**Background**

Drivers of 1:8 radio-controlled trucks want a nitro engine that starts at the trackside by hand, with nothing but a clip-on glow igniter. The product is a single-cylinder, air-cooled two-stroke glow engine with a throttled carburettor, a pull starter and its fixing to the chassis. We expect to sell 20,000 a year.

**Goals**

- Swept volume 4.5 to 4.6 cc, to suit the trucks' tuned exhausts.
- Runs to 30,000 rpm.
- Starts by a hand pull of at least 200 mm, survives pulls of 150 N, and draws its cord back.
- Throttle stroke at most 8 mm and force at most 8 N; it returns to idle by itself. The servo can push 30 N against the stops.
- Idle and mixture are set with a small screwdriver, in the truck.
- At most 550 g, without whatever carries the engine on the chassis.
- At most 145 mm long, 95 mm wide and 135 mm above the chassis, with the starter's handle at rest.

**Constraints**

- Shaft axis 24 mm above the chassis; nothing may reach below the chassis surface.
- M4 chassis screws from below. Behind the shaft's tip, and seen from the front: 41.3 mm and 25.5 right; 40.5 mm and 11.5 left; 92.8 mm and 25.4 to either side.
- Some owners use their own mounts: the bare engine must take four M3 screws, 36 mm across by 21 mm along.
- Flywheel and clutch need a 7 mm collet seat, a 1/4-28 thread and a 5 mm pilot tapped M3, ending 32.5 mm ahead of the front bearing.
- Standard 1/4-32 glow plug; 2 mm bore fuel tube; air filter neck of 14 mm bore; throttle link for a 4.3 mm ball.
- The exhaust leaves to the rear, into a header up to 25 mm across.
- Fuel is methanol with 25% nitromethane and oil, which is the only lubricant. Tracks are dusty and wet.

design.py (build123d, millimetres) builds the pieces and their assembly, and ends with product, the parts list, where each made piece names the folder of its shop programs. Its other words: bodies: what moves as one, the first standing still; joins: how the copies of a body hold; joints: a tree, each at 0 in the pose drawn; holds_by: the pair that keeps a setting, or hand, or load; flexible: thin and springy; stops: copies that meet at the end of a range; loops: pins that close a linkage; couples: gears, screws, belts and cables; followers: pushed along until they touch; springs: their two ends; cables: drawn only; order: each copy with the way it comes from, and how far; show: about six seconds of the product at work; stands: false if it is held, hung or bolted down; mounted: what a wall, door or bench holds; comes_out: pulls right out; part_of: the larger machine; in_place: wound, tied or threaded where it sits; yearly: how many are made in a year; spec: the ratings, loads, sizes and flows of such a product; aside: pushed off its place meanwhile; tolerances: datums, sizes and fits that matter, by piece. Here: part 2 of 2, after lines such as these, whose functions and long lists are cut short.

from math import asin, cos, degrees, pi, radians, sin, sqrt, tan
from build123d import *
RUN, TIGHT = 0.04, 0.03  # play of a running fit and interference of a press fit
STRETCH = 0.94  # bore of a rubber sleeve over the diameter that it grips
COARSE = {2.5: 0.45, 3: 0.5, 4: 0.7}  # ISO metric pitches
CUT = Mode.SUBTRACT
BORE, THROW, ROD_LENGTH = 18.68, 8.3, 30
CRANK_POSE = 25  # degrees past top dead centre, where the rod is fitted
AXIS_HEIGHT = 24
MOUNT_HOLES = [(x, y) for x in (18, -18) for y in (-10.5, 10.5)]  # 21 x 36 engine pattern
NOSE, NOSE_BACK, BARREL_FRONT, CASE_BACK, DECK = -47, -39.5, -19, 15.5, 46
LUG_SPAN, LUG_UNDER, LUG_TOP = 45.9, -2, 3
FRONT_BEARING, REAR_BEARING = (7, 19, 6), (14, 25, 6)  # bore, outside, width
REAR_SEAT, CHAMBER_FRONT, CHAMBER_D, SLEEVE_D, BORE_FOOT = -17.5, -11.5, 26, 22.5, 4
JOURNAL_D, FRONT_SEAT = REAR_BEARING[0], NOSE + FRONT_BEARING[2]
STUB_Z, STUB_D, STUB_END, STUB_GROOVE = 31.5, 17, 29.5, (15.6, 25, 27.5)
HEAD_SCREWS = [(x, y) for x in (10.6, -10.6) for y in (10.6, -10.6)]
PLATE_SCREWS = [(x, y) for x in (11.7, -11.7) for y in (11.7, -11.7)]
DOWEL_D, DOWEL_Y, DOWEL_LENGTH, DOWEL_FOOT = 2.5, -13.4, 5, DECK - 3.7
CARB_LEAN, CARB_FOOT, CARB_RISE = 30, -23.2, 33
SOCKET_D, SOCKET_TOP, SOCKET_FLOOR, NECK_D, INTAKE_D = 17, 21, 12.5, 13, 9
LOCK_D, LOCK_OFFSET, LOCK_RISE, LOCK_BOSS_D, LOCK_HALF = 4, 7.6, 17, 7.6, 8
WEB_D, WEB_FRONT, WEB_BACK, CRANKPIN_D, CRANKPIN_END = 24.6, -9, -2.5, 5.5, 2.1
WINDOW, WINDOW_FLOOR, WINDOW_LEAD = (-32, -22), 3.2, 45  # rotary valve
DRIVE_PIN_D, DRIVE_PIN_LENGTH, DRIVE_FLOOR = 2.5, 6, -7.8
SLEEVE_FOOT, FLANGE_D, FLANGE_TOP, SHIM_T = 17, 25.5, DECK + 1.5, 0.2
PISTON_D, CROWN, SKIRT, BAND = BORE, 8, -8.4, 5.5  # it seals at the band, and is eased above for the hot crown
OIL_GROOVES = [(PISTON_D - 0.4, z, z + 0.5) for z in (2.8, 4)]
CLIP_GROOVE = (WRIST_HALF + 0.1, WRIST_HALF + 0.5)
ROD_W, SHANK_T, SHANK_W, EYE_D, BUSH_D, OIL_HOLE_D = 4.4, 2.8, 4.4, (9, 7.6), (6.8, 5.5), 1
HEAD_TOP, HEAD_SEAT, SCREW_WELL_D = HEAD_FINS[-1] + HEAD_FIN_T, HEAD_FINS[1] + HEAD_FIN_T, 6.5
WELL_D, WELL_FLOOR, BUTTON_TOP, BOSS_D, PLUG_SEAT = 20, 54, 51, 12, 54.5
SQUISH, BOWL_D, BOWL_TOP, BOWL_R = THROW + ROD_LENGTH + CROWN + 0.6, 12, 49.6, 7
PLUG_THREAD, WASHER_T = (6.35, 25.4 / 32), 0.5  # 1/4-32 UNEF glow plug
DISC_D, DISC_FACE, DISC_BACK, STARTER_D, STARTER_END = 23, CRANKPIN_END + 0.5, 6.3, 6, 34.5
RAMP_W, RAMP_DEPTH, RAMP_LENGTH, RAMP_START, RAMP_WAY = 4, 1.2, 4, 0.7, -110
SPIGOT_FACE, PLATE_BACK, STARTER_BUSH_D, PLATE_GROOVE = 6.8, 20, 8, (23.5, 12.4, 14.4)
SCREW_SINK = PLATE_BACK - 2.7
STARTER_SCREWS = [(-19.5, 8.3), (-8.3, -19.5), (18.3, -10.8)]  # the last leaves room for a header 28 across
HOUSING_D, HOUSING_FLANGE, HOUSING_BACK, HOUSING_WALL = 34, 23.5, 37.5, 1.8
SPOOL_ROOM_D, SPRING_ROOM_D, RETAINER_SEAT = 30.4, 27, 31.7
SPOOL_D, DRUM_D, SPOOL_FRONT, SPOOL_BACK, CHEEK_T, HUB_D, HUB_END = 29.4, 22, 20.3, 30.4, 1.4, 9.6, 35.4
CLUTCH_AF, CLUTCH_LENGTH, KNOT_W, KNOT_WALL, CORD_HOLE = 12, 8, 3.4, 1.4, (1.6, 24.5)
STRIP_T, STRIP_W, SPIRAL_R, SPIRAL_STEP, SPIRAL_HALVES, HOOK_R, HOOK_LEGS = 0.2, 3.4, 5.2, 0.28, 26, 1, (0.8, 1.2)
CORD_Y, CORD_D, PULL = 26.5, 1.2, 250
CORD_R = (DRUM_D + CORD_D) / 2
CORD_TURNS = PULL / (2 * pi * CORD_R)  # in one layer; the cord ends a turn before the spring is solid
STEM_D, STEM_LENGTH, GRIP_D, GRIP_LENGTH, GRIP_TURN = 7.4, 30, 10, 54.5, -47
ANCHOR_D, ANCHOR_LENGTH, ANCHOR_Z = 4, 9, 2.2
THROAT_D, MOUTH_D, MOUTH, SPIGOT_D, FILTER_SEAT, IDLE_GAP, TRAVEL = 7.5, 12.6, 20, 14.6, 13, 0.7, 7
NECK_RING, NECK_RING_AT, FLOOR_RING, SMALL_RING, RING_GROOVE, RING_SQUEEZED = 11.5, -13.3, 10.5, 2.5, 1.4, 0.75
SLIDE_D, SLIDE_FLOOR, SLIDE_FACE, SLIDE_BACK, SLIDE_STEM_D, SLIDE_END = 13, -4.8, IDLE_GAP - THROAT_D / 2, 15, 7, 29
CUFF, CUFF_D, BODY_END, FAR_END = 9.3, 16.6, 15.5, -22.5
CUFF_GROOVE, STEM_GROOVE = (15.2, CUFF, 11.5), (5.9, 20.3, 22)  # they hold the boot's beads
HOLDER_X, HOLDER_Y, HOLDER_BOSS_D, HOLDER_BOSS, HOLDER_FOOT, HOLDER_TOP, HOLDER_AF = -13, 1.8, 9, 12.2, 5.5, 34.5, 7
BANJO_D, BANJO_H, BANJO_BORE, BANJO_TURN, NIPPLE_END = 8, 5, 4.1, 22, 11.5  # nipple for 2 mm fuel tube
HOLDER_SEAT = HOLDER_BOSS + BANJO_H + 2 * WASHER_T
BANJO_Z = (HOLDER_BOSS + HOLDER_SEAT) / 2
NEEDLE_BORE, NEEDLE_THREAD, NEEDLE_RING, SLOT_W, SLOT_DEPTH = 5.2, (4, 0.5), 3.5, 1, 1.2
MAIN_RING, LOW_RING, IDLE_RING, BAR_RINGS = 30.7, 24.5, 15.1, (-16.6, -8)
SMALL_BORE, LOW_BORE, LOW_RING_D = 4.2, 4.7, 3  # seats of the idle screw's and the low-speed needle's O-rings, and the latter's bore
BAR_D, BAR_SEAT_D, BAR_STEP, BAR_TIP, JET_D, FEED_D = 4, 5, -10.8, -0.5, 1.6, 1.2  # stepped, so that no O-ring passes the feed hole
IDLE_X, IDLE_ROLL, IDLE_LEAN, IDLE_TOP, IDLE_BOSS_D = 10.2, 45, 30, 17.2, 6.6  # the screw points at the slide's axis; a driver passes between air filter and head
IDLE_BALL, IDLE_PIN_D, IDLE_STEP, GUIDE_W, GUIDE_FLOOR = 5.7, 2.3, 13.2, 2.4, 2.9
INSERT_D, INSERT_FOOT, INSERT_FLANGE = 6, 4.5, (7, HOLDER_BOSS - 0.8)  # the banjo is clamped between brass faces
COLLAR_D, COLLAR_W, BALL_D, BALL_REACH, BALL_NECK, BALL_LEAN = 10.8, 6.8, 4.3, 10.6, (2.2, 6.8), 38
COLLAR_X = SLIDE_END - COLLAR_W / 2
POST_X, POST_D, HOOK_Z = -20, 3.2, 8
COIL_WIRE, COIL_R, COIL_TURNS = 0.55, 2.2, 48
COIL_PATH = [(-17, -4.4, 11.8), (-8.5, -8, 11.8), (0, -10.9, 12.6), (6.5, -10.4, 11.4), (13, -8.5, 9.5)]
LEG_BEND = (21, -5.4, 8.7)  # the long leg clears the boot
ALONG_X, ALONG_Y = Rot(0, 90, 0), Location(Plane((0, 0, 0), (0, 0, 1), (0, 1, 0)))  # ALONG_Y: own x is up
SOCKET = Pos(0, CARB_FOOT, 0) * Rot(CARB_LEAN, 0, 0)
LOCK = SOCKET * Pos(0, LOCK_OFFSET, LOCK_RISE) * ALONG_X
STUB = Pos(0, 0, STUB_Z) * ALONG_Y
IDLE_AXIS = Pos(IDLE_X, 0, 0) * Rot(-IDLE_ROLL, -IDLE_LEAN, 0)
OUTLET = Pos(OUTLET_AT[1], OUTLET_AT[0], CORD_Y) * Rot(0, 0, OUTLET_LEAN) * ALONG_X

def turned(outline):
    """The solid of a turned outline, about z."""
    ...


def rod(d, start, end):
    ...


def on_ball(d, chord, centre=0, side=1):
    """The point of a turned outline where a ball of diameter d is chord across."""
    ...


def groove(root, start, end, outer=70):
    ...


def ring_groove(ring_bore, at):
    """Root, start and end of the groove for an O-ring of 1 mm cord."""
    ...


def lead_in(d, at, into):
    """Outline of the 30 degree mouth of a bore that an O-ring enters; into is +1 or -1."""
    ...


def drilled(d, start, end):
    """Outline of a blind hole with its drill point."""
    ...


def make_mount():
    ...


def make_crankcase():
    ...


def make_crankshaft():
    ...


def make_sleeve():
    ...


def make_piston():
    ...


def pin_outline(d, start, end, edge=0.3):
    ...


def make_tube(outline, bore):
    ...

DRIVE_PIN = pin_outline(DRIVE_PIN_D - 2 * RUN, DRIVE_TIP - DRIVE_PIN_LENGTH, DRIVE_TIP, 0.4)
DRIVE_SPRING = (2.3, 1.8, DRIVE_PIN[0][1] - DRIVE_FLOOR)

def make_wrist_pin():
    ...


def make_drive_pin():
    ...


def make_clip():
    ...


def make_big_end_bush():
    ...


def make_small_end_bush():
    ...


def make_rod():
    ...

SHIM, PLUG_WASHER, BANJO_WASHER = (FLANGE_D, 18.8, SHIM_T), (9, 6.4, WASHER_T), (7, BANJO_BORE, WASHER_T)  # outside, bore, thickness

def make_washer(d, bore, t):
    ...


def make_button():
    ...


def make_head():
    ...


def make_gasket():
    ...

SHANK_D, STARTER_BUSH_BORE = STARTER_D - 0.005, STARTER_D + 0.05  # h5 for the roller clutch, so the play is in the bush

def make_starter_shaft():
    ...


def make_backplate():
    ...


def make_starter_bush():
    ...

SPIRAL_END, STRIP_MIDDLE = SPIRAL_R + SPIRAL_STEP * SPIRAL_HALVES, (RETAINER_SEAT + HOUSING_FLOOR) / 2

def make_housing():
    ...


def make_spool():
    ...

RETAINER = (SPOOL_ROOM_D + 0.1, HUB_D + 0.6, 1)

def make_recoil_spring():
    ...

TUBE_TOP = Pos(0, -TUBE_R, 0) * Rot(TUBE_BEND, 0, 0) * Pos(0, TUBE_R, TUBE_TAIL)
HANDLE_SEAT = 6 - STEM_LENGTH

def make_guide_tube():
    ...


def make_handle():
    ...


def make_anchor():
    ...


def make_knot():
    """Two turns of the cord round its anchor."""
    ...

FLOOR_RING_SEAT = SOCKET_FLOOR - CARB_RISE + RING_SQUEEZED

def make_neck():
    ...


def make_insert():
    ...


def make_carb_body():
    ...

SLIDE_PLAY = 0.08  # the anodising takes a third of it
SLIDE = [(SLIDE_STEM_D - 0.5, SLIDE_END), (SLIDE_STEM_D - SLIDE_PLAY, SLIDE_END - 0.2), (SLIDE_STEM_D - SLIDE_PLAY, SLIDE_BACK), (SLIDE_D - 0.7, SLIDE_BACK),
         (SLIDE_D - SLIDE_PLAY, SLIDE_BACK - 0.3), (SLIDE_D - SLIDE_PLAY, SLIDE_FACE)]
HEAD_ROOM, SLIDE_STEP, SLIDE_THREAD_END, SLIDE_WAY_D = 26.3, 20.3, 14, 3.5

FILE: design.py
SLIDE_SEAT = [(NEEDLE_BORE, SLIDE_END), (NEEDLE_BORE, HEAD_ROOM), (LOW_BORE, HEAD_ROOM - 0.45), (LOW_BORE, SLIDE_STEP)]  # narrow under the set screw
lean = radians(IDLE_LEAN)
GUIDE = (IDLE_X - (SLIDE_D - SLIDE_PLAY) / 2 * tan(lean) - IDLE_PIN_D / 2 / cos(lean) - TRAVEL, IDLE_X - IDLE_BALL * sin(lean) + IDLE_PIN_D / 2)  # the slot's ends meet the screw at full throttle and at idle

def make_slide():
    with BuildPart() as part:
        add(turned(SLIDE))
        add([groove(*STEM_GROOVE), turned(SLIDE_SEAT), rod(NEEDLE_THREAD[0], SLIDE_THREAD_END, SLIDE_STEP), rod(SLIDE_WAY_D, SLIDE_FACE, SLIDE_STEP)], mode=CUT)
        with BuildSketch(Plane((0, GUIDE_FLOOR, sum(GUIDE) / 2), (0, 0, 1), (0, 1, 0))):
            SlotOverall(GUIDE[1] - GUIDE[0], GUIDE_W)
        extrude(amount=SLIDE_D, mode=CUT)
    return part.part


BOOT_END, BOOT_D, FOLD_D, FOLD_T = COLLAR_X - COLLAR_W / 2 - 0.3, 19.6, 13.8, 0.45
CRESTS = [16.3 + 2 * i for i in range(3)]  # deep folds follow the slide with little force
BOOT = [(BOOT_D, CUFF + 0.1), (BOOT_D, 13.3), (18, 13.5), (18, CRESTS[0] - 0.75),
        *[(d, z + dz) for z in CRESTS for d, dz in ((BOOT_D, -0.7), (BOOT_D, 0.7), (FOLD_D + 2 * FOLD_T, 0.75), (FOLD_D + 2 * FOLD_T, 1.25))][:-2], (11.5, CRESTS[-1] + 0.75), (10.5, BOOT_END)]
BOOT_ROOM = [(CUFF_GROOVE[0] * STRETCH, CUFF + 0.1), (CUFF_GROOVE[0] * STRETCH, CUFF_GROOVE[2] - 0.1), (CUFF_D * STRETCH, CUFF_GROOVE[2] - 0.1), (CUFF_D * STRETCH, CRESTS[0] - 0.3),
             *[(d, z + dz) for z in CRESTS for d, dz in ((FOLD_D, -0.3), (BOOT_D - 2 * FOLD_T, -0.25), (BOOT_D - 2 * FOLD_T, 0.25), (FOLD_D, 0.3))][1:-1], (9, CRESTS[-1] + 0.3),
             (8.6, STEM_GROOVE[1] + 0.1), (STEM_GROOVE[0] * STRETCH, STEM_GROOVE[1] + 0.1), (STEM_GROOVE[0] * STRETCH, BOOT_END)]  # a bead at each end


def make_boot():
    with BuildPart() as part:
        add(turned(BOOT))
        add(turned(BOOT_ROOM), mode=CUT)
    return part.part


COLLAR = [on_ball(BALL_D, 1.8, BALL_REACH), (BALL_D, BALL_REACH, BALL_D / 2), (*on_ball(BALL_D, BALL_NECK[0], BALL_REACH, -1), BALL_D / 2), BALL_NECK,
          on_ball(COLLAR_D, 5), (COLLAR_D, 0, COLLAR_D / 2), (*on_ball(COLLAR_D, 4.8, 0, -1), COLLAR_D / 2), (4.8, -7)]
BANJO = [(2.6, NIPPLE_END), (3.6, NIPPLE_END - 3.4), (3.6, NIPPLE_END - 3.8), (3, NIPPLE_END - 4.2), on_ball(BANJO_D, 3), (BANJO_D, 0, BANJO_D / 2), (*on_ball(BANJO_D, 3, 0, -1), BANJO_D / 2)]


def make_eye(outline, width, bore):
    """A turned ball with two flats and a cross bore."""
    with BuildPart() as part:
        add(turned(outline))
        Box(width, 40, 40, mode=Mode.INTERSECT)
        add(ALONG_X * rod(bore, -width, width), mode=CUT)
    return part.part


def make_collar():
    with BuildPart() as part:
        add(make_eye(COLLAR, COLLAR_W, SLIDE_STEM_D))
        add(rod(3, COLLAR[-1][1], 0), mode=CUT)
    return part.part


def make_banjo():
    with BuildPart() as part:
        add(make_eye(BANJO, BANJO_H, BANJO_BORE))
        add(rod(FEED_D, 0, NIPPLE_END), mode=CUT)
    return part.part


HEX_TOP, HEX_D, HOLDER_STEP, HOLDER_THREAD, SEAT_Z = 24.5, 8, 27, 21.3, 12.5
HOLDER_STEM = [(3.2, HOLDER_FOOT), (4, HOLDER_FOOT + 0.4), (4, HOLDER_SEAT), (HOLDER_AF - 0.1, HOLDER_SEAT), (HEX_D, HOLDER_SEAT + 0.4), (HEX_D, HEX_TOP - 1.2)]
HOLDER_CUP = [(6.5, HOLDER_TOP), (6.9, HOLDER_TOP - 0.2), (6.9, HEX_TOP), (HEX_D, HEX_TOP - 1.2)]
HOLDER_GROOVES = [(3.2, HOLDER_BOSS + 0.7, HOLDER_SEAT - 1.2), (6.6, HEX_TOP + 0.7, HOLDER_TOP - 2.8)]  # waist of the cup
HOLDER_WAY = [*lead_in(NEEDLE_BORE, HOLDER_TOP, -1), (NEEDLE_BORE, HOLDER_STEP), (NEEDLE_THREAD[0], HOLDER_STEP), (NEEDLE_THREAD[0], HOLDER_THREAD), (3.5, HOLDER_THREAD), (3.5, HOLDER_THREAD - 1.5),
              (1.8, HOLDER_THREAD - 2), (1.8, SEAT_Z), (1, SEAT_Z - 0.24), (1, HOLDER_FOOT)]


def make_holder():
    with BuildPart() as part:
        add(turned(HOLDER_STEM + HOLDER_CUP[-2::-1]))
        with BuildSketch(Plane.XY.offset(HOLDER_SEAT)):
            Circle(HEX_D)
            RegularPolygon(HOLDER_AF / 2, 6, major_radius=False, mode=CUT)
        extrude(amount=HEX_TOP - HOLDER_SEAT, mode=CUT)
        add([groove(*g) for g in HOLDER_GROOVES], mode=CUT)
        add([turned(HOLDER_WAY), Pos(0, 0, BANJO_Z) * Rot(90, 0, 0) * rod(FEED_D, 0, 3)], mode=CUT)
    return part.part


def screw_head(d, top, length):
    return [(d - 0.1, top - length), (d - 0.1, top - 0.2), (d - 0.5, top)]


MAIN_NEEDLE = [(0.5, 11.2), (1.2, 14), (1.2, 20), (3.2, 22.6), (4, 23), (4, 28.6), *screw_head(NEEDLE_BORE, HOLDER_TOP - 0.2, 5.7)]  # tip
LOW_NEEDLE = [(0.8, -7.8), (JET_D - 0.1, BAR_TIP - 1.5), (JET_D, BAR_TIP + 1.5), (3, 2.5), (3, 15.5), (4, 16), (4, 22.4),
              (LOW_BORE - 0.1, 22.4), (LOW_BORE - 0.1, SLIDE_END - 1.2), *screw_head(NEEDLE_BORE, SLIDE_END - 0.1, 1.1)]  # tip
IDLE_SCREW = [on_ball(IDLE_PIN_D, 0.6, IDLE_BALL, -1), (IDLE_PIN_D, IDLE_BALL, -IDLE_PIN_D / 2), (IDLE_PIN_D, 9.2), (3, 9.5), (3, 14), *screw_head(SMALL_BORE, IDLE_TOP, 3.2)]
MAIN_THREAD, LOW_THREAD, IDLE_THREAD = (22.6, 27.7), (15.5, 21.5), (9.2, 13.1)
MAIN_GROOVES = [ring_groove(NEEDLE_RING, MAIN_RING), (3.3, 27.4, 28.6)]  # O-ring and thread relief
LOW_GROOVES = [ring_groove(LOW_RING_D, LOW_RING), (3.3, 21.2, 22.4)]
IDLE_GROOVES = [ring_groove(SMALL_RING, IDLE_RING), (IDLE_PIN_D, 13.1, 14)]


def make_needle(outline, grooves):
    with BuildPart() as part:
        add(turned(outline))
        add([groove(*g) for g in grooves], mode=CUT)
        with Locations((0, 0, outline[-1][1])):
            Box(10, SLOT_W, 2 * SLOT_DEPTH, mode=CUT)
    return part.part

SPRAY_BAR = [(2.8, BAR_TIP), (2.8, SLIDE_FLOOR - 0.2), (BAR_D - RUN, SLIDE_FLOOR - 1), (BAR_D - RUN, HOLDER_X - 1.3), (BAR_SEAT_D - 0.3, HOLDER_X - 1.3), (BAR_SEAT_D + 0.04, HOLDER_X - 1.8),
             (BAR_SEAT_D + 0.04, FAR_END), (6.5, FAR_END), (6.5, FAR_END - 1)]
BAR_GROOVES = [(3, HOLDER_X - 1.3, HOLDER_X + 1.3), ring_groove(NEEDLE_RING, BAR_RINGS[0]), ring_groove(SMALL_RING, BAR_RINGS[1])]  # fuel gallery, with an O-ring on each side
JET, BAR_KNURL = (JET_D, BAR_TIP, HOLDER_X - 1), (BAR_RINGS[0] - 1.5, FAR_END + 1)  # the knurl holds it in the wet nylon


def make_spray_bar():
    with BuildPart() as part:
        add(turned(SPRAY_BAR))
        add([*(groove(*g) for g in BAR_GROOVES), turned(drilled(*JET)), Pos(0, 0, HOLDER_X) * ALONG_X * rod(FEED_D, -3, 3)], mode=CUT)
    return part.part


LOCK_PIN = [(2.4, -LOCK_HALF - 5), (3, -LOCK_HALF - 4.7), (3, -LOCK_HALF + 2), (LOCK_D - 0.06, -LOCK_HALF + 2.5), (LOCK_D - 0.06, LOCK_HALF - 0.8), (LOCK_D - 0.6, LOCK_HALF - 0.5)]


def make_lock_pin():
    with BuildPart() as part:
        add(turned(LOCK_PIN))
        add(Pos(0, -LOCK_OFFSET) * ALONG_X * rod(NECK_D - RUN, -3, 3), mode=CUT)
    return part.part


BALL = Pos(COLLAR_X, 0, 0) * Rot(BALL_LEAN, 0, 0)
HOOK = BALL * Pos(0, 0, BALL_REACH - 2.3)


def make_return_spring():
    """Extension spring with one long leg, as it lies stretched round the air intake."""
    axis, halves = Spline(*COIL_PATH), 2 * COIL_TURNS
    crests = [axis @ (i / halves) + Vector(0, 0, COIL_R if i % 2 else -COIL_R) for i in range(halves + 1)]
    post, neck = [place * CenterArc((0, 0), (d + COIL_WIRE) / 2, start, size) for place, d, start, size in (
        (Pos(POST_X, 0, HOOK_Z), POST_D, -20, 240), (HOOK, BALL_NECK[0], 100, -270))]
    with BuildPart() as part:
        with BuildLine():
            add([post, neck])
            wire = Spline(post @ 1, crests[0], tangents=(post % 1, Vector(0, 0, 1).cross(axis % 0)))
            for crest in crests[1:]:
                wire = TangentArc(wire @ 1, crest, tangent=wire % 1)
            wire = TangentArc(wire @ 1, axis @ 1 + Vector(1.6, COIL_R, -0.5), tangent=wire % 1)
            Spline(wire @ 1, LEG_BEND, neck @ 0, tangents=(wire % 1, neck % 0), tangent_scalars=(0.4, 1))
        with BuildSketch(post ^ 0):
            Circle(COIL_WIRE / 2)
        sweep()
    return part.part


def make_screw(d, length):
    head = {2.5: 4.5, 3: 5.5}[d]
    with BuildPart() as part:
        add(turned([(d - 0.7, -length), (d, 0.35 - length), (d, 0), (head, 0), (head, d - 0.3), (head - 0.5, d)]))
        with BuildSketch(Plane.XY.offset(d)):
            RegularPolygon((d - 0.5) / 2, 6, major_radius=False)
        extrude(amount=-0.55 * d, mode=CUT)
    return part.part


def make_hexagon(af, length, bore):
    with BuildPart() as part:
        with BuildSketch():
            RegularPolygon(af / 2, 6, major_radius=False)
            Circle(bore / 2, mode=CUT)
        extrude(amount=length)
    return part.part


def make_lock_nut():
    with BuildPart() as part:
        add(make_hexagon(5.5, 2.4, 3))
        add(make_tube([(5.2, 2.4), (4.4, 4)], 3))
    return part.part


def make_set_screw():
    with BuildPart() as part:
        add(turned([(3, 0), (3, -2.65), (2.3, -3)]))
        with BuildSketch():
            RegularPolygon(0.75, 6, major_radius=False)
        extrude(amount=-1.2, mode=CUT)
    return part.part


def make_glow_plug():
    with BuildPart() as part:
        add(make_hexagon(8, 3.5, 1))
        add(turned([(PLUG_THREAD[0], -5.2), (PLUG_THREAD[0], 4.5), (2, 4.5), (2, 8), (2.6, 8.3), (2.6, 9.5)]))
        add(rod(3, -5.2, -2), mode=CUT)
    return part.part


def front_bearing():
    """Outer ring, seals with the balls between them, and inner ring."""
    bore, outer, width = FRONT_BEARING
    balls, raceway = (Pos(0, 0, width / 2) * Torus(6.1, r) for r in (1.9, 1.95))
    return make_washer(outer, 15.4, width) - balls, Pos(0, 0, 0.3) * make_washer(15.4, 9.1, width - 0.6) + balls, make_washer(9, bore, width) - raceway


def make_o_ring(bore, cord):
    return Torus((bore + cord) / 2, cord / 2)


ENGINE = Pos(0, 0, AXIS_HEIGHT)
AFT, CARB = ENGINE * ALONG_Y, ENGINE * SOCKET * Pos(0, 0, CARB_RISE)
SHAFT, BARREL = AFT * Rot(0, 0, -CRANK_POSE), CARB * ALONG_X
swing = asin(THROW * sin(radians(CRANK_POSE)) / ROD_LENGTH)
wrist_z = THROW * cos(radians(CRANK_POSE)) + ROD_LENGTH * cos(swing)
CRANKPIN, WRIST = SHAFT * Pos(THROW, 0), AFT * Pos(wrist_z, 0)
ROD = CRANKPIN * Rot(0, 0, CRANK_POSE + degrees(swing))
HOLDER, IDLE = CARB * Pos(HOLDER_X, HOLDER_Y), CARB * IDLE_AXIS
NIPPLE = HOLDER * Pos(0, 0, BANJO_Z) * Rot(0, 0, -BANJO_TURN) * ALONG_Y
HANDLE = AFT * OUTLET * TUBE_TOP * Pos(0, 0, -HANDLE_SEAT) * Rot(0, 0, 90 + GRIP_TURN)
KNOT = HANDLE * Pos(0, 0, ANCHOR_Z) * ALONG_X

if __name__ == "__main__":
    clip, screw_6, screw_8, screw_12, screw_16 = make_clip(), make_screw(2.5, 6), make_screw(2.5, 8), make_screw(3, 12), make_screw(3, 16)
    outer_ring, seal, inner_ring = front_bearing()
    needle_ring, small_ring = make_o_ring(NEEDLE_RING, 1), make_o_ring(SMALL_RING, 1)
    banjo_washer, washer = make_washer(*BANJO_WASHER), make_washer(6, 2.7, WASHER_T)
    assembly = Compound(children=[
        Location() * make_mount(),  # Mount-1
        ENGINE * make_crankcase(),  # Crankcase-1
        *[ENGINE * Pos(x, y, LUG_TOP) * screw_12 for x, y in MOUNT_HOLES],  # Mount screw
        AFT * Pos(0, 0, NOSE) * outer_ring,  # Front bearing outer ring-1
        AFT * Pos(0, 0, NOSE) * seal,  # Front bearing seal-1
        AFT * Pos(0, 0, NOSE) * inner_ring,  # Front bearing inner ring-1
        AFT * Pos(0, 0, REAR_SEAT) * make_washer(REAR_BEARING[1], 17.6, REAR_BEARING[2]),  # Rear bearing outer ring-1
        AFT * Pos(0, 0, REAR_SEAT) * make_washer(17.5, JOURNAL_D, REAR_BEARING[2]),  # Rear bearing inner ring-1
        SHAFT * make_crankshaft(),  # Crankshaft-1
        ROD * make_rod(),  # Connecting rod-1
        ROD * make_big_end_bush(),  # Big end bush-1
        WRIST * make_small_end_bush(),  # Small end bush-1
        ENGINE * Pos(0, 0, wrist_z) * make_piston(),  # Piston-1
        WRIST * make_wrist_pin(),  # Wrist pin-1
        *[WRIST * Pos(0, 0, side * sum(CLIP_GROOVE) / 2) * clip for side in (-1, 1)],  # Wrist pin clip
        ENGINE * Pos(0, DOWEL_Y, DOWEL_FOOT) * turned(pin_outline(DOWEL_D, 0, DOWEL_LENGTH, 0.25)),  # Locating pin-1
        ENGINE * make_sleeve(),  # Sleeve-1
        ENGINE * Pos(0, 0, FLANGE_TOP) * make_washer(*SHIM),  # Head shim-1
        ENGINE * make_button(),  # Head button-1
        ENGINE * make_head(),  # Cooling head-1
        *[ENGINE * Pos(x, y, HEAD_SEAT) * screw_16 for x, y in HEAD_SCREWS],  # Head screw
        ENGINE * Pos(0, 0, PLUG_SEAT) * make_washer(*PLUG_WASHER),  # Plug washer-1
        ENGINE * Pos(0, 0, PLUG_SEAT + WASHER_T) * make_glow_plug(),  # Glow plug-1
        ENGINE * STUB * make_gasket(),  # Exhaust gasket-1
        CRANKPIN * Pos(0, 0, DRIVE_FLOOR) * make_washer(*DRIVE_SPRING),  # Drive spring-1
        CRANKPIN * make_drive_pin(),  # Drive pin-1
        SHAFT * make_starter_shaft(),  # Starter shaft-1
        AFT * make_backplate(),  # Backplate-1
        AFT * make_starter_bush(),  # Starter bush-1
        AFT * Pos(0, 0, sum(PLATE_GROOVE[1:]) / 2) * make_o_ring(PLATE_GROOVE[0], 1.5),  # Backplate O-ring-1
        *[AFT * Pos(x, y, SCREW_SINK) * screw_6 for x, y in PLATE_SCREWS],  # Backplate screw
        AFT * Pos(0, 0, SPOOL_FRONT) * make_hexagon(CLUTCH_AF, CLUTCH_LENGTH, STARTER_D),  # One-way bearing-1
        AFT * make_spool(),  # Spool-1
        AFT * Pos(0, 0, CORD_HOLE[1] - CORD_D / 2) * make_washer(DRUM_D + 2 * CORD_D, DRUM_D, CORD_TURNS * CORD_D),  # Wound cord-1
        AFT * Pos(0, 0, RETAINER_SEAT - RETAINER[2]) * make_washer(*RETAINER),  # Spring retainer-1
        AFT * Pos(0, 0, STRIP_MIDDLE - STRIP_W / 2) * make_recoil_spring(),  # Recoil spring-1
        AFT * make_housing(),  # Starter housing-1
        *[AFT * Pos(x, y, HOUSING_FLANGE) * washer for x, y in STARTER_SCREWS],  # Starter washer
        *[AFT * Pos(x, y, HOUSING_FLANGE + WASHER_T) * screw_8 for x, y in STARTER_SCREWS],  # Starter screw
        AFT * OUTLET * make_guide_tube(),  # Guide tube-1
        HANDLE * make_handle(),  # Handle-1
        KNOT * make_anchor(),  # Cord anchor-1
        KNOT * make_knot(),  # Cord knot-1
        CARB * make_carb_body(),  # Carburettor body-1
        CARB * make_neck(),  # Carburettor neck-1
        HOLDER * make_insert(),  # Holder insert-1
        CARB * Pos(0, 0, NECK_RING_AT) * make_o_ring(NECK_RING, 1),  # Neck O-ring-1
        CARB * Pos(0, 0, FLOOR_RING_SEAT - RING_SQUEEZED / 2) * make_o_ring(FLOOR_RING, 1),  # Socket O-ring-1
        ENGINE * LOCK * make_lock_pin(),  # Lock pin-1
        ENGINE * LOCK * Pos(0, 0, -LOCK_HALF) * Rot(180, 0, 0) * make_lock_nut(),  # Lock nut-1
        BARREL * make_spray_bar(),  # Spray bar-1
        BARREL * Pos(0, 0, BAR_RINGS[0]) * needle_ring,  # Gallery O-ring-1
        BARREL * Pos(0, 0, BAR_RINGS[1]) * small_ring,  # Spray bar O-ring-1
        CARB * Rot(90 - IDLE_ROLL, 0, 0) * ALONG_X * make_slide(),  # Slide-1
        BARREL * make_needle(LOW_NEEDLE, LOW_GROOVES),  # Low-speed needle-1
        BARREL * make_boot(),  # Boot-1
        CARB * BALL * make_collar(),  # Ball collar-1
        CARB * BALL * Rot(180, 0, 0) * Pos(0, 0, (SLIDE_STEM_D - SLIDE_PLAY) / 2 + 3) * make_set_screw(),  # Set screw-1
        HOLDER * make_holder(),  # Needle holder-1
        HOLDER * make_needle(MAIN_NEEDLE, MAIN_GROOVES),  # Main needle-1
        HOLDER * Pos(0, 0, MAIN_RING) * needle_ring,  # Needle O-ring-1
        BARREL * Pos(0, 0, LOW_RING) * make_o_ring(LOW_RING_D, 1),  # Low-speed O-ring-1
        NIPPLE * make_banjo(),  # Fuel banjo-1
        *[HOLDER * Pos(0, 0, z) * banjo_washer for z in (HOLDER_BOSS, HOLDER_SEAT - WASHER_T)],  # Banjo washer
        IDLE * make_needle(IDLE_SCREW, IDLE_GROOVES),  # Idle screw-1
        IDLE * Pos(0, 0, IDLE_RING) * small_ring,  # Idle O-ring-1
        CARB * make_return_spring(),  # Return spring-1
    ])


def spot(place, x=0, y=0, z=0):
    return list((place * Pos(x, y, z)).position)


def way(place, x=0, y=0, z=1):
    return list((place * Pos(x, y, z)).position - place.position)


def copies(name, count):
    return [f"{name}-{i + 1}" for i in range(count)]


def put(names, direction, travel):
    return {"put": [names] if isinstance(names, str) else names, "from": direction, "travel": travel}


def made(folder, material, finish, **more):
    return {"folder": folder, "material": material, "finish": finish, **more}


def thread(male, size, start, end, place=Location()):
    return {"male": male, "d": size[0], "pitch": size[1], "from": spot(place, z=start), "to": spot(place, z=end)}


def held(size, *places):
    """The band of the round faces at those (diameter, station) of a turned piece."""
    return {"features": [{"at": [0, d / 2, z], "size": size} for d, z in places]}


def needle_joint(name, on, place, pitch, turns, holder, **more):
    return {"name": name, "type": "screw", "on": on, "moves": name, "at": spot(place), "axis": way(place), "pitch": pitch, "range": [360 * t for t in turns], "holds_by": holder, "comes_out": True, **more}


UP, DOWN, FORE, BACK, RIGHT, LEFT = [0, 0, 1], [0, 0, -1], [0, -1, 0], [0, 1, 0], [1, 0, 0], [-1, 0, 0]
INTAKE, M3, M4 = way(CARB), (3, COARSE[3]), (4, COARSE[4])
DIE_CAST, ALLOY, BRASS, STEEL, NYLON = "aluminium A380", "aluminium 6061-T6", "brass C360", "case-hardening steel 16MnCr5", "PA6-GF30"
FREE_STEEL, CORD_FINISH = "free-cutting steel 11SMnPb30", "#5f8f78 fabric"
SEAL = "rubber EPDM"  # bears methanol, nitromethane and castor oil; NBR and FKM swell in nitromethane
FRONT_UNIT, REAR_UNIT = "ball bearing 607-2RSL C3, low-friction seals, 7 x 19 x 6", "open high-speed ball bearing C3, 14 x 25 x 6"
FRONT_RINGS = ["Front bearing outer ring-1", "Front bearing seal-1", "Front bearing inner ring-1"]
REAR_RINGS = ["Rear bearing outer ring-1", "Rear bearing inner ring-1"]
ROD_COPIES = ["Connecting rod-1", "Big end bush-1", "Small end bush-1"]
SPOOL_RATIO = degrees(1 / CORD_R)  # degrees for each millimetre of cord
START, MAIN_SHUT = 60, 1.9  # one short pull; turns from flush until the main needle seats

product = {
    "name": "4.6 cc nitro model engine with recoil starter",
    "yearly": 20000,
    "pieces": {
        "Mount": made("mount", DIE_CAST, "cast aluminium"),
        "Crankcase": made("crankcase", DIE_CAST, "#202224 paint"),
        "Crankshaft": made("crankshaft", STEEL, "steel"),
        "Connecting rod": made("rod", "aluminium 7075-T6", "aluminium"),
        "Big end bush": made("big_end_bush", "phosphor bronze", "bronze"),
        "Small end bush": made("small_end_bush", "phosphor bronze", "bronze"),
        "Piston": made("piston", DIE_CAST, "aluminium"),
        "Wrist pin": made("wrist_pin", "bearing steel 100Cr6", "steel"),
        "Wrist pin clip": made("clip", "spring steel", "steel", flexible=True),
        "Sleeve": made("sleeve", BRASS, "brass", inside="chrome"),
        "Head shim": made("shim", "copper", "copper"),
        "Head button": made("button", ALLOY, "aluminium", threads=[thread(False, PLUG_THREAD, BOWL_TOP, PLUG_SEAT)]),
        "Cooling head": made("head", ALLOY, "#242628 anodised"),
        "Plug washer": made("plug_washer", "copper", "copper"),
        "Exhaust gasket": made("gasket", "silicone", "black rubber"),
        "Drive spring": made("drive_spring", "spring steel", "steel"),
        "Drive pin": made("drive_pin", "bearing steel 100Cr6", "steel"),
        "Starter shaft": made("starter_shaft", STEEL, "steel"),
        "Backplate": made("backplate", DIE_CAST, "#202224 paint"),
        "Starter bush": made("starter_bush", "phosphor bronze", "bronze"),
        "Spool": made("spool", NYLON, "black plastic"),
        "Spring retainer": made("retainer", "PET", "white plastic"),
        "Recoil spring": made("recoil_spring", "spring steel", "steel", flexible=True),
        "Starter housing": made("housing", NYLON, "black plastic"),
        "Handle": made("handle", "PA6", "black plastic"),
        "Cord anchor": made("anchor", ALLOY, "aluminium"),
        "Carburettor body": made("carb_body", NYLON, "black plastic", threads=[thread(False, M3, 8, IDLE_STEP, IDLE_AXIS)]),
        "Carburettor neck": made("neck", ALLOY, "#242628 anodised"),
        "Holder insert": made("insert", BRASS, "brass", threads=[thread(False, M4, INSERT_FOOT, HOLDER_BOSS)]),
        "Lock pin": made("lock_pin", FREE_STEEL, "blackened steel", threads=[thread(True, M3, LOCK_PIN[0][1], -LOCK_HALF + 1)]),
        "Spray bar": made("spray_bar", BRASS, "brass"),

        "Slide": made("slide", "aluminium 7075-T6", "aluminium", threads=[thread(False, NEEDLE_THREAD, SLIDE_THREAD_END, SLIDE_STEP)]),
        "Low-speed needle": made("low_needle", BRASS, "brass", threads=[thread(True, NEEDLE_THREAD, *LOW_THREAD)]),
        "Boot": made("boot", "silicone", "black rubber"),
        "Ball collar": made("collar", FREE_STEEL, "chrome"),
        "Needle holder": made("holder", BRASS, "brass", threads=[thread(True, M4, HOLDER_FOOT, HOLDER_GROOVES[0][1]), thread(False, NEEDLE_THREAD, HOLDER_THREAD, HOLDER_STEP)]),
        "Main needle": made("main_needle", BRASS, "brass", threads=[thread(True, NEEDLE_THREAD, *MAIN_THREAD)]),
        "Fuel banjo": made("banjo", BRASS, "brass"),
        "Banjo washer": made("banjo_washer", "aluminium 1050-H14", "aluminium"),
        "Idle screw": made("idle_screw", FREE_STEEL, "blackened steel", threads=[thread(True, M3, *IDLE_THREAD)]),
        "Front bearing outer ring": {"bought": FRONT_UNIT, "material": "steel", "finish": "steel"},
        "Front bearing seal": {"bought": FRONT_UNIT, "material": "steel", "finish": "black rubber"},
        "Front bearing inner ring": {"bought": FRONT_UNIT, "material": "steel", "finish": "steel"},
        "Rear bearing outer ring": {"bought": REAR_UNIT, "material": "steel", "finish": "steel"},
        "Rear bearing inner ring": {"bought": REAR_UNIT, "material": "steel", "finish": "steel"},
        "One-way bearing": {"bought": "one-way roller clutch bearing, 6 bore, 12 hexagon, 8 long", "material": "steel", "finish": "blackened steel"},
        "Glow plug": {"bought": "glow plug 1/4-32, cold, 1.5 V", "material": "steel", "finish": "nickel", "threads": [thread(True, PLUG_THREAD, 0, -5.2)]},
        "Return spring": {"bought": "extension spring 0.55 x 5, 48 coils, 46 free between hook centres, 2.2 N initial tension", "material": "spring steel", "finish": "blackened steel", "flexible": True},
        "Guide tube": {"bought": "nylon tube 4.8 x 2.5 (3/16 inch), 37 long", "material": "PA6", "finish": "black plastic"},
        "Wound cord": {"bought": "braided polyester cord 1.2, 370 long", "material": "cord", "finish": CORD_FINISH},
        "Cord knot": {"bought": "end of the braided cord, knotted", "material": "cord", "finish": CORD_FINISH},
        "Locating pin": {"bought": "ISO2338 2.5x5"},
        "Mount screw": {"bought": "ISO4762 M3x12 with locking patch", "finish": "blackened steel"},
        "Head screw": {"bought": "ISO4762 M3x16", "finish": "blackened steel"},
        "Backplate screw": {"bought": "ISO4762 M2.5x6 with locking patch", "finish": "blackened steel"},
        "Starter screw": {"bought": "ISO4762 M2.5x8 with locking patch", "finish": "blackened steel"},
        "Set screw": {"bought": "ISO4026 M3x3 with locking patch", "finish": "blackened steel"},
        "Lock nut": {"bought": "ISO10511 M3", "finish": "blackened steel"},
        "Starter washer": {"bought": "ISO7089 M2.5", "finish": "blackened steel"},
        "Backplate O-ring": {"bought": "ORING 23.5x1.5", "material": SEAL},
        "Neck O-ring": {"bought": "ORING 11.5x1", "material": SEAL},
        "Socket O-ring": {"bought": "ORING 10.5x1", "material": SEAL},
        "Needle O-ring": {"bought": "ORING 3.5x1", "material": SEAL},
        "Low-speed O-ring": {"bought": "ORING 3x1", "material": SEAL},
        "Gallery O-ring": {"bought": "ORING 3.5x1", "material": SEAL},
        "Spray bar O-ring": {"bought": "ORING 2.5x1", "material": SEAL},
        "Idle O-ring": {"bought": "ORING 2.5x1", "material": SEAL},
    },
    # Shrink fits, press fits, the clutch's seat and the piston's pinch scatter evenly about their drawn sizes
    "tolerances": {
        "Crankcase": {"features": [{"at": [0, y, 0], "size": "JS6"} for y in (FRONT_SEAT - 1, REAR_SEAT + 1)]},
        **{name: held("js7", *[(d + TIGHT, side * ROD_W / 3) for side in (-1, 1)]) for name, d in zip(("Big end bush", "Small end bush"), BUSH_D)},
        "Starter bush": held("js7", (STARTER_BUSH_D + TIGHT, CASE_BACK)),
        "Starter shaft": held("js5", (SHANK_D, CORD_Y)),
        "Piston": held("js6", *[(PISTON_D, z - 0.3) for z in (*(g[1] for g in OIL_GROOVES), BAND)]),
        "Sleeve": held("JS6", (BORE, DECK - 5)),
    },
    "bodies": {
        "case": ["Mount-1", "Crankcase-1"],
        "crank": ["Crankshaft-1", "Front bearing inner ring-1", "Rear bearing inner ring-1", "Drive spring-1"],
        "rod": ROD_COPIES,
        "piston": ["Piston-1", "Wrist pin-1", *copies("Wrist pin clip", 2)],
        "drive pin": ["Drive pin-1"],
        "starter shaft": ["Starter shaft-1"],
        "spool": ["Spool-1", "One-way bearing-1", "Wound cord-1"],
        "handle": ["Handle-1", "Cord anchor-1", "Cord knot-1"],
        "slide": ["Slide-1", "Ball collar-1", "Set screw-1"],
        "low-speed needle": ["Low-speed needle-1", "Low-speed O-ring-1"],
        "main needle": ["Main needle-1", "Needle O-ring-1"],
        "idle screw": ["Idle screw-1", "Idle O-ring-1"],
    },
    "joins": [
        ["Front bearing outer ring-1", "Crankcase-1", "press"], ["Rear bearing outer ring-1", "Crankcase-1", "press"],
        ["Big end bush-1", "Connecting rod-1", "press"], ["Small end bush-1", "Connecting rod-1", "press"],
        ["Locating pin-1", "Crankcase-1", "press"], ["Starter bush-1", "Backplate-1", "press"],
        ["Spray bar-1", "Carburettor body-1", "press"], ["Carburettor body-1", "Carburettor neck-1", "overmould"], ["Carburettor body-1", "Holder insert-1", "overmould"],
        ["Guide tube-1", "Starter housing-1", "press"],  # captive on the cord, and pushed home by the handle
        ["Carburettor neck-1", "Crankcase-1", "clamp"],  # the nut wedges the lock pin's scallop against the neck
        ["Wound cord-1", "Spool-1", "linked"], ["Cord knot-1", "Cord anchor-1", "tie"],
        *[[name, "Piston-1", "snap"] for name in copies("Wrist pin clip", 2)],
    ],
    "joints": [
        {"name": "crank", "type": "hinge", "on": "case", "moves": "crank", "at": spot(AFT, z=REAR_SEAT), "axis": FORE},
        {"name": "big end", "type": "hinge", "on": "crank", "moves": "rod", "at": spot(CRANKPIN), "axis": FORE},
        {"name": "piston", "type": "slide", "on": "case", "moves": "piston", "at": spot(WRIST), "axis": UP, "range": [ROD_LENGTH - THROW - wrist_z, ROD_LENGTH + THROW - wrist_z]},
        {"name": "drive pin", "type": "slide", "on": "crank", "moves": "drive pin", "at": spot(CRANKPIN), "axis": BACK, "range": [-RAMP_DEPTH, 0]},
        {"name": "starter shaft", "type": "hinge", "on": "case", "moves": "starter shaft", "at": spot(AFT, z=CASE_BACK), "axis": FORE},
        {"name": "spool", "type": "hinge", "on": "case", "moves": "spool", "at": spot(AFT, z=CORD_Y), "axis": FORE},
        {"name": "pull", "type": "slide", "on": "case", "moves": "handle", "at": spot(HANDLE, z=HANDLE_SEAT), "axis": way(HANDLE), "range": [0, PULL], "comes_out": True, "holds_by": "hand"},  # the handle leaves its tube but stays on the cord, whose end stops it; the recoil spring draws it home
        {"name": "throttle", "type": "slide", "on": "case", "moves": "slide", "at": spot(CARB), "axis": RIGHT, "range": [0, TRAVEL]},
        needle_joint("main needle", "case", HOLDER, NEEDLE_THREAD[1], (-MAIN_SHUT, 9), ["Needle O-ring-1", "Needle holder-1"]),
        needle_joint("low-speed needle", "slide", BARREL, NEEDLE_THREAD[1], (-3, 11), ["Low-speed O-ring-1", "Slide-1"]),
        needle_joint("idle screw", "case", IDLE, COARSE[3], (-1.6, 9), ["Idle O-ring-1", "Carburettor body-1"], after={"throttle": 1}),  # the slide follows it: the gap is 1.1 with the screw home, and shut 2.8 turns out from flush
    ],
    "loops": [{"between": ["rod", "piston"], "at": spot(WRIST), "axis": FORE}],
    "followers": [{"joint": "drive pin", "between": ["Drive pin-1", "Starter shaft-1"], "toward": 1}],
    "couples": [{"follows": "spool", "drive": "pull", "ratio": SPOOL_RATIO, "cable": True}],
    "stops": [{"joint": "throttle", "at": at, "between": ["Slide-1", "Idle screw-1"]} for at in (0, TRAVEL)] + [{"joint": "pull", "at": 0, "between": ["Handle-1", "Guide tube-1"]}],
    "springs": [
        {"copy": "Drive spring-1", "from": ["crank", spot(CRANKPIN, z=DRIVE_FLOOR)], "to": ["drive pin", spot(CRANKPIN, z=DRIVE_PIN[0][1])]},
        {"copy": "Return spring-1", "from": ["case", spot(CARB, POST_X, 0, HOOK_Z)], "to": ["slide", spot(CARB * HOOK)]},
        {"copy": "Recoil spring-1", "from": ["case", spot(AFT, -SPIRAL_END - 2 * HOOK_R, HOOK_LEGS[1], STRIP_MIDDLE)], "to": ["spool", spot(AFT, HOOK_R - SPIRAL_R + HOOK_LEGS[0], HOOK_R, STRIP_MIDDLE)]},
        {"copy": "Boot-1", "from": ["case", spot(BARREL, z=CUFF)], "to": ["slide", spot(BARREL, z=BOOT_END)]},
    ],
    "cables": [{"d": CORD_D, "finish": CORD_FINISH, "through": [
        ["spool", spot(AFT * OUTLET, z=-17), way(AFT * OUTLET)], ["case", spot(AFT * OUTLET, z=-12), way(AFT * OUTLET)], ["case", spot(AFT * OUTLET), way(AFT * OUTLET)],
        ["case", spot(AFT * OUTLET * TUBE_TOP), way(HANDLE)], ["handle", spot(HANDLE, z=ANCHOR_Z), way(HANDLE)]]}],
    "order": [
        {"put": ["Crankcase-1"]},
        put(FRONT_RINGS, FORE, 10), put(REAR_RINGS, BACK, 50), put("Crankshaft-1", BACK, 110), put("Locating pin-1", UP, 6),
        {"group": "rod", "steps": [{"put": ["Connecting rod-1"]}, put(["Big end bush-1", "Small end bush-1"], BACK, 8)]},
        {"group": "piston", "steps": [{"put": ["Piston-1"]}, put("Wrist pin clip-1", FORE, 6), put("@rod", DOWN, 15), put("Wrist pin-1", BACK, 20), put("Wrist pin clip-2", BACK, 6)]},
        # The piston leans on the rear wall, and the rod slides along the wrist pin, until the big end clears the crankpin
        {"put": ["@piston"], "path": [[0, 1.85, 0], [0, 0, 50]], "aside": {name: [0, 2.5, 0] for name in ROD_COPIES}},
        put("Sleeve-1", UP, 35), put("Head shim-1", UP, 5), put("Head button-1", UP, 5), put("Cooling head-1", UP, 10),
        put(copies("Head screw", 4), UP, 60), put("Plug washer-1", UP, 45), put("Glow plug-1", UP, 50),
        put("Drive spring-1", BACK, 40), put("Drive pin-1", BACK, 35), put("Starter shaft-1", BACK, 30),
        {"group": "backplate", "steps": [{"put": ["Backplate-1"]}, put("Starter bush-1", BACK, 16), put("Backplate O-ring-1", FORE, 10)]},
        put("@backplate", BACK, 30), put(copies("Backplate screw", 4), BACK, 25), put("One-way bearing-1", BACK, 16),
        {"group": "spool", "steps": [{"put": ["Spool-1"]}, {"put": ["Wound cord-1"], "in_place": "wound"}]},
        {"group": "anchor", "steps": [{"put": ["Cord anchor-1"]}, {"put": ["Cord knot-1"], "in_place": "tied"}]},
        {"group": "handle", "steps": [{"put": ["Handle-1"]}, put("@anchor", way(HANDLE), 8)]},
        {"group": "starter", "steps": [{"put": ["Starter housing-1"]}, put("Recoil spring-1", FORE, 20), put("Spring retainer-1", FORE, 15), put("@spool", FORE, 20),
                                       put("Guide tube-1", way(AFT * OUTLET), 8), put("@handle", way(HANDLE), 10)]},
        put("@starter", BACK, 20), put(copies("Starter washer", 3), BACK, 20), put(copies("Starter screw", 3), BACK, 25), put("Exhaust gasket-1", BACK, 10),
        {"group": "low-speed needle", "steps": [{"put": ["Low-speed needle-1"]}, put("Low-speed O-ring-1", RIGHT, 6)]},
        {"group": "main needle", "steps": [{"put": ["Main needle-1"]}, put("Needle O-ring-1", INTAKE, 6)]},
        {"group": "idle screw", "steps": [{"put": ["Idle screw-1"]}, put("Idle O-ring-1", way(IDLE), 6)]},
        {"group": "spray bar", "steps": [{"put": ["Spray bar-1"]}, put("Gallery O-ring-1", RIGHT, 20), put("Spray bar O-ring-1", RIGHT, 12)]},
        {"group": "holder", "steps": [{"put": ["Needle holder-1"]}, put("@main needle", INTAKE, 25),
                                      *[put(name, way(CARB, z=-1), 15) for name in ("Banjo washer-2", "Fuel banjo-1", "Banjo washer-1")]]},
        {"group": "carburettor", "steps": [
            {"put": ["Carburettor neck-1", "Holder insert-1"]}, put("Carburettor body-1", INTAKE, 30),  # moulded round them
            put("@spray bar", LEFT, 25), put("Slide-1", RIGHT, 22), put("@idle screw", way(IDLE), 15), put("@low-speed needle", RIGHT, 40),
            put("Boot-1", RIGHT, 20), put("Ball collar-1", RIGHT, 10), put("Set screw-1", way(CARB * BALL, z=-1), 6), put("@holder", INTAKE, 16),
            put("Neck O-ring-1", way(CARB, z=-1), 10), put("Return spring-1", INTAKE, 15)]},
        put("Socket O-ring-1", INTAKE, 12), put("Lock pin-1", RIGHT, 25), put("@carburettor", INTAKE, 15), put("Lock nut-1", LEFT, 6),
        put("Mount-1", DOWN, 25),
        *[{"put": [name], "path": [[0, 0, 12.5], [x, 0, 0]]} for name, (x, y) in zip(copies("Mount screw", 4), MOUNT_HOLES)],
    ],
    "show": [
        {"move": {"pull": START, "starter shaft": START * SPOOL_RATIO, "crank": START * SPOOL_RATIO}, "seconds": 1, "steady": True},
        {"move": {"pull": 0, "crank": 720}, "seconds": 1, "steady": True},
        {"move": {"throttle": TRAVEL, "crank": 1800}, "seconds": 2, "steady": True},
        {"move": {"throttle": 0, "crank": 2880}, "seconds": 2, "steady": True},
    ],
    "spec": {
        "mates": [["Mount-1", "M4"], ["Crankshaft-1", "M3"], ["Crankshaft-1", "1/4-28"], ["Head button-1", "1/4-32"]],
        "loads": [{"joint": "pull", "newtons": 150}, {"joint": "throttle", "newtons": 30}, {"joint": "crank", "newton_metres": 1.7}, {"in": "Sleeve-1", "bar": 50}],
        "work": [{"drive": "pull", "by": "arm", "out": "spool", "travel": 360 * CORD_TURNS, "newtons": 1000}],
        "flows": [
            {"of": "methanol fuel", "bar": 0.1, "in": spot(NIPPLE, z=NIPPLE_END - 2), "out": spot(CARB, z=-10), "open": {"throttle": TRAVEL, "main needle": 720}, "shut": {"throttle": TRAVEL, "main needle": -360 * MAIN_SHUT}},  # flush, the seat is open by a ring 0.12 wide
            {"of": "air", "in": spot(CARB, z=MOUTH - 5), "out": spot(AFT, z=WEB_FRONT - 3), "open": {"throttle": TRAVEL, "crank": -WINDOW_LEAD - CRANK_POSE + 360}, "shut": {"throttle": TRAVEL, "crank": 180 - CRANK_POSE}},
            {"of": "exhaust gas", "in": spot(ENGINE, z=SQUISH + 1), "out": spot(ENGINE * STUB, z=STUB_END - 1), "open": {"crank": 180 - CRANK_POSE}, "shut": {"crank": 0}}],
    },
    "stands": False, "mounted": ["Mount-1"], "part_of": "radio-controlled truck",
}
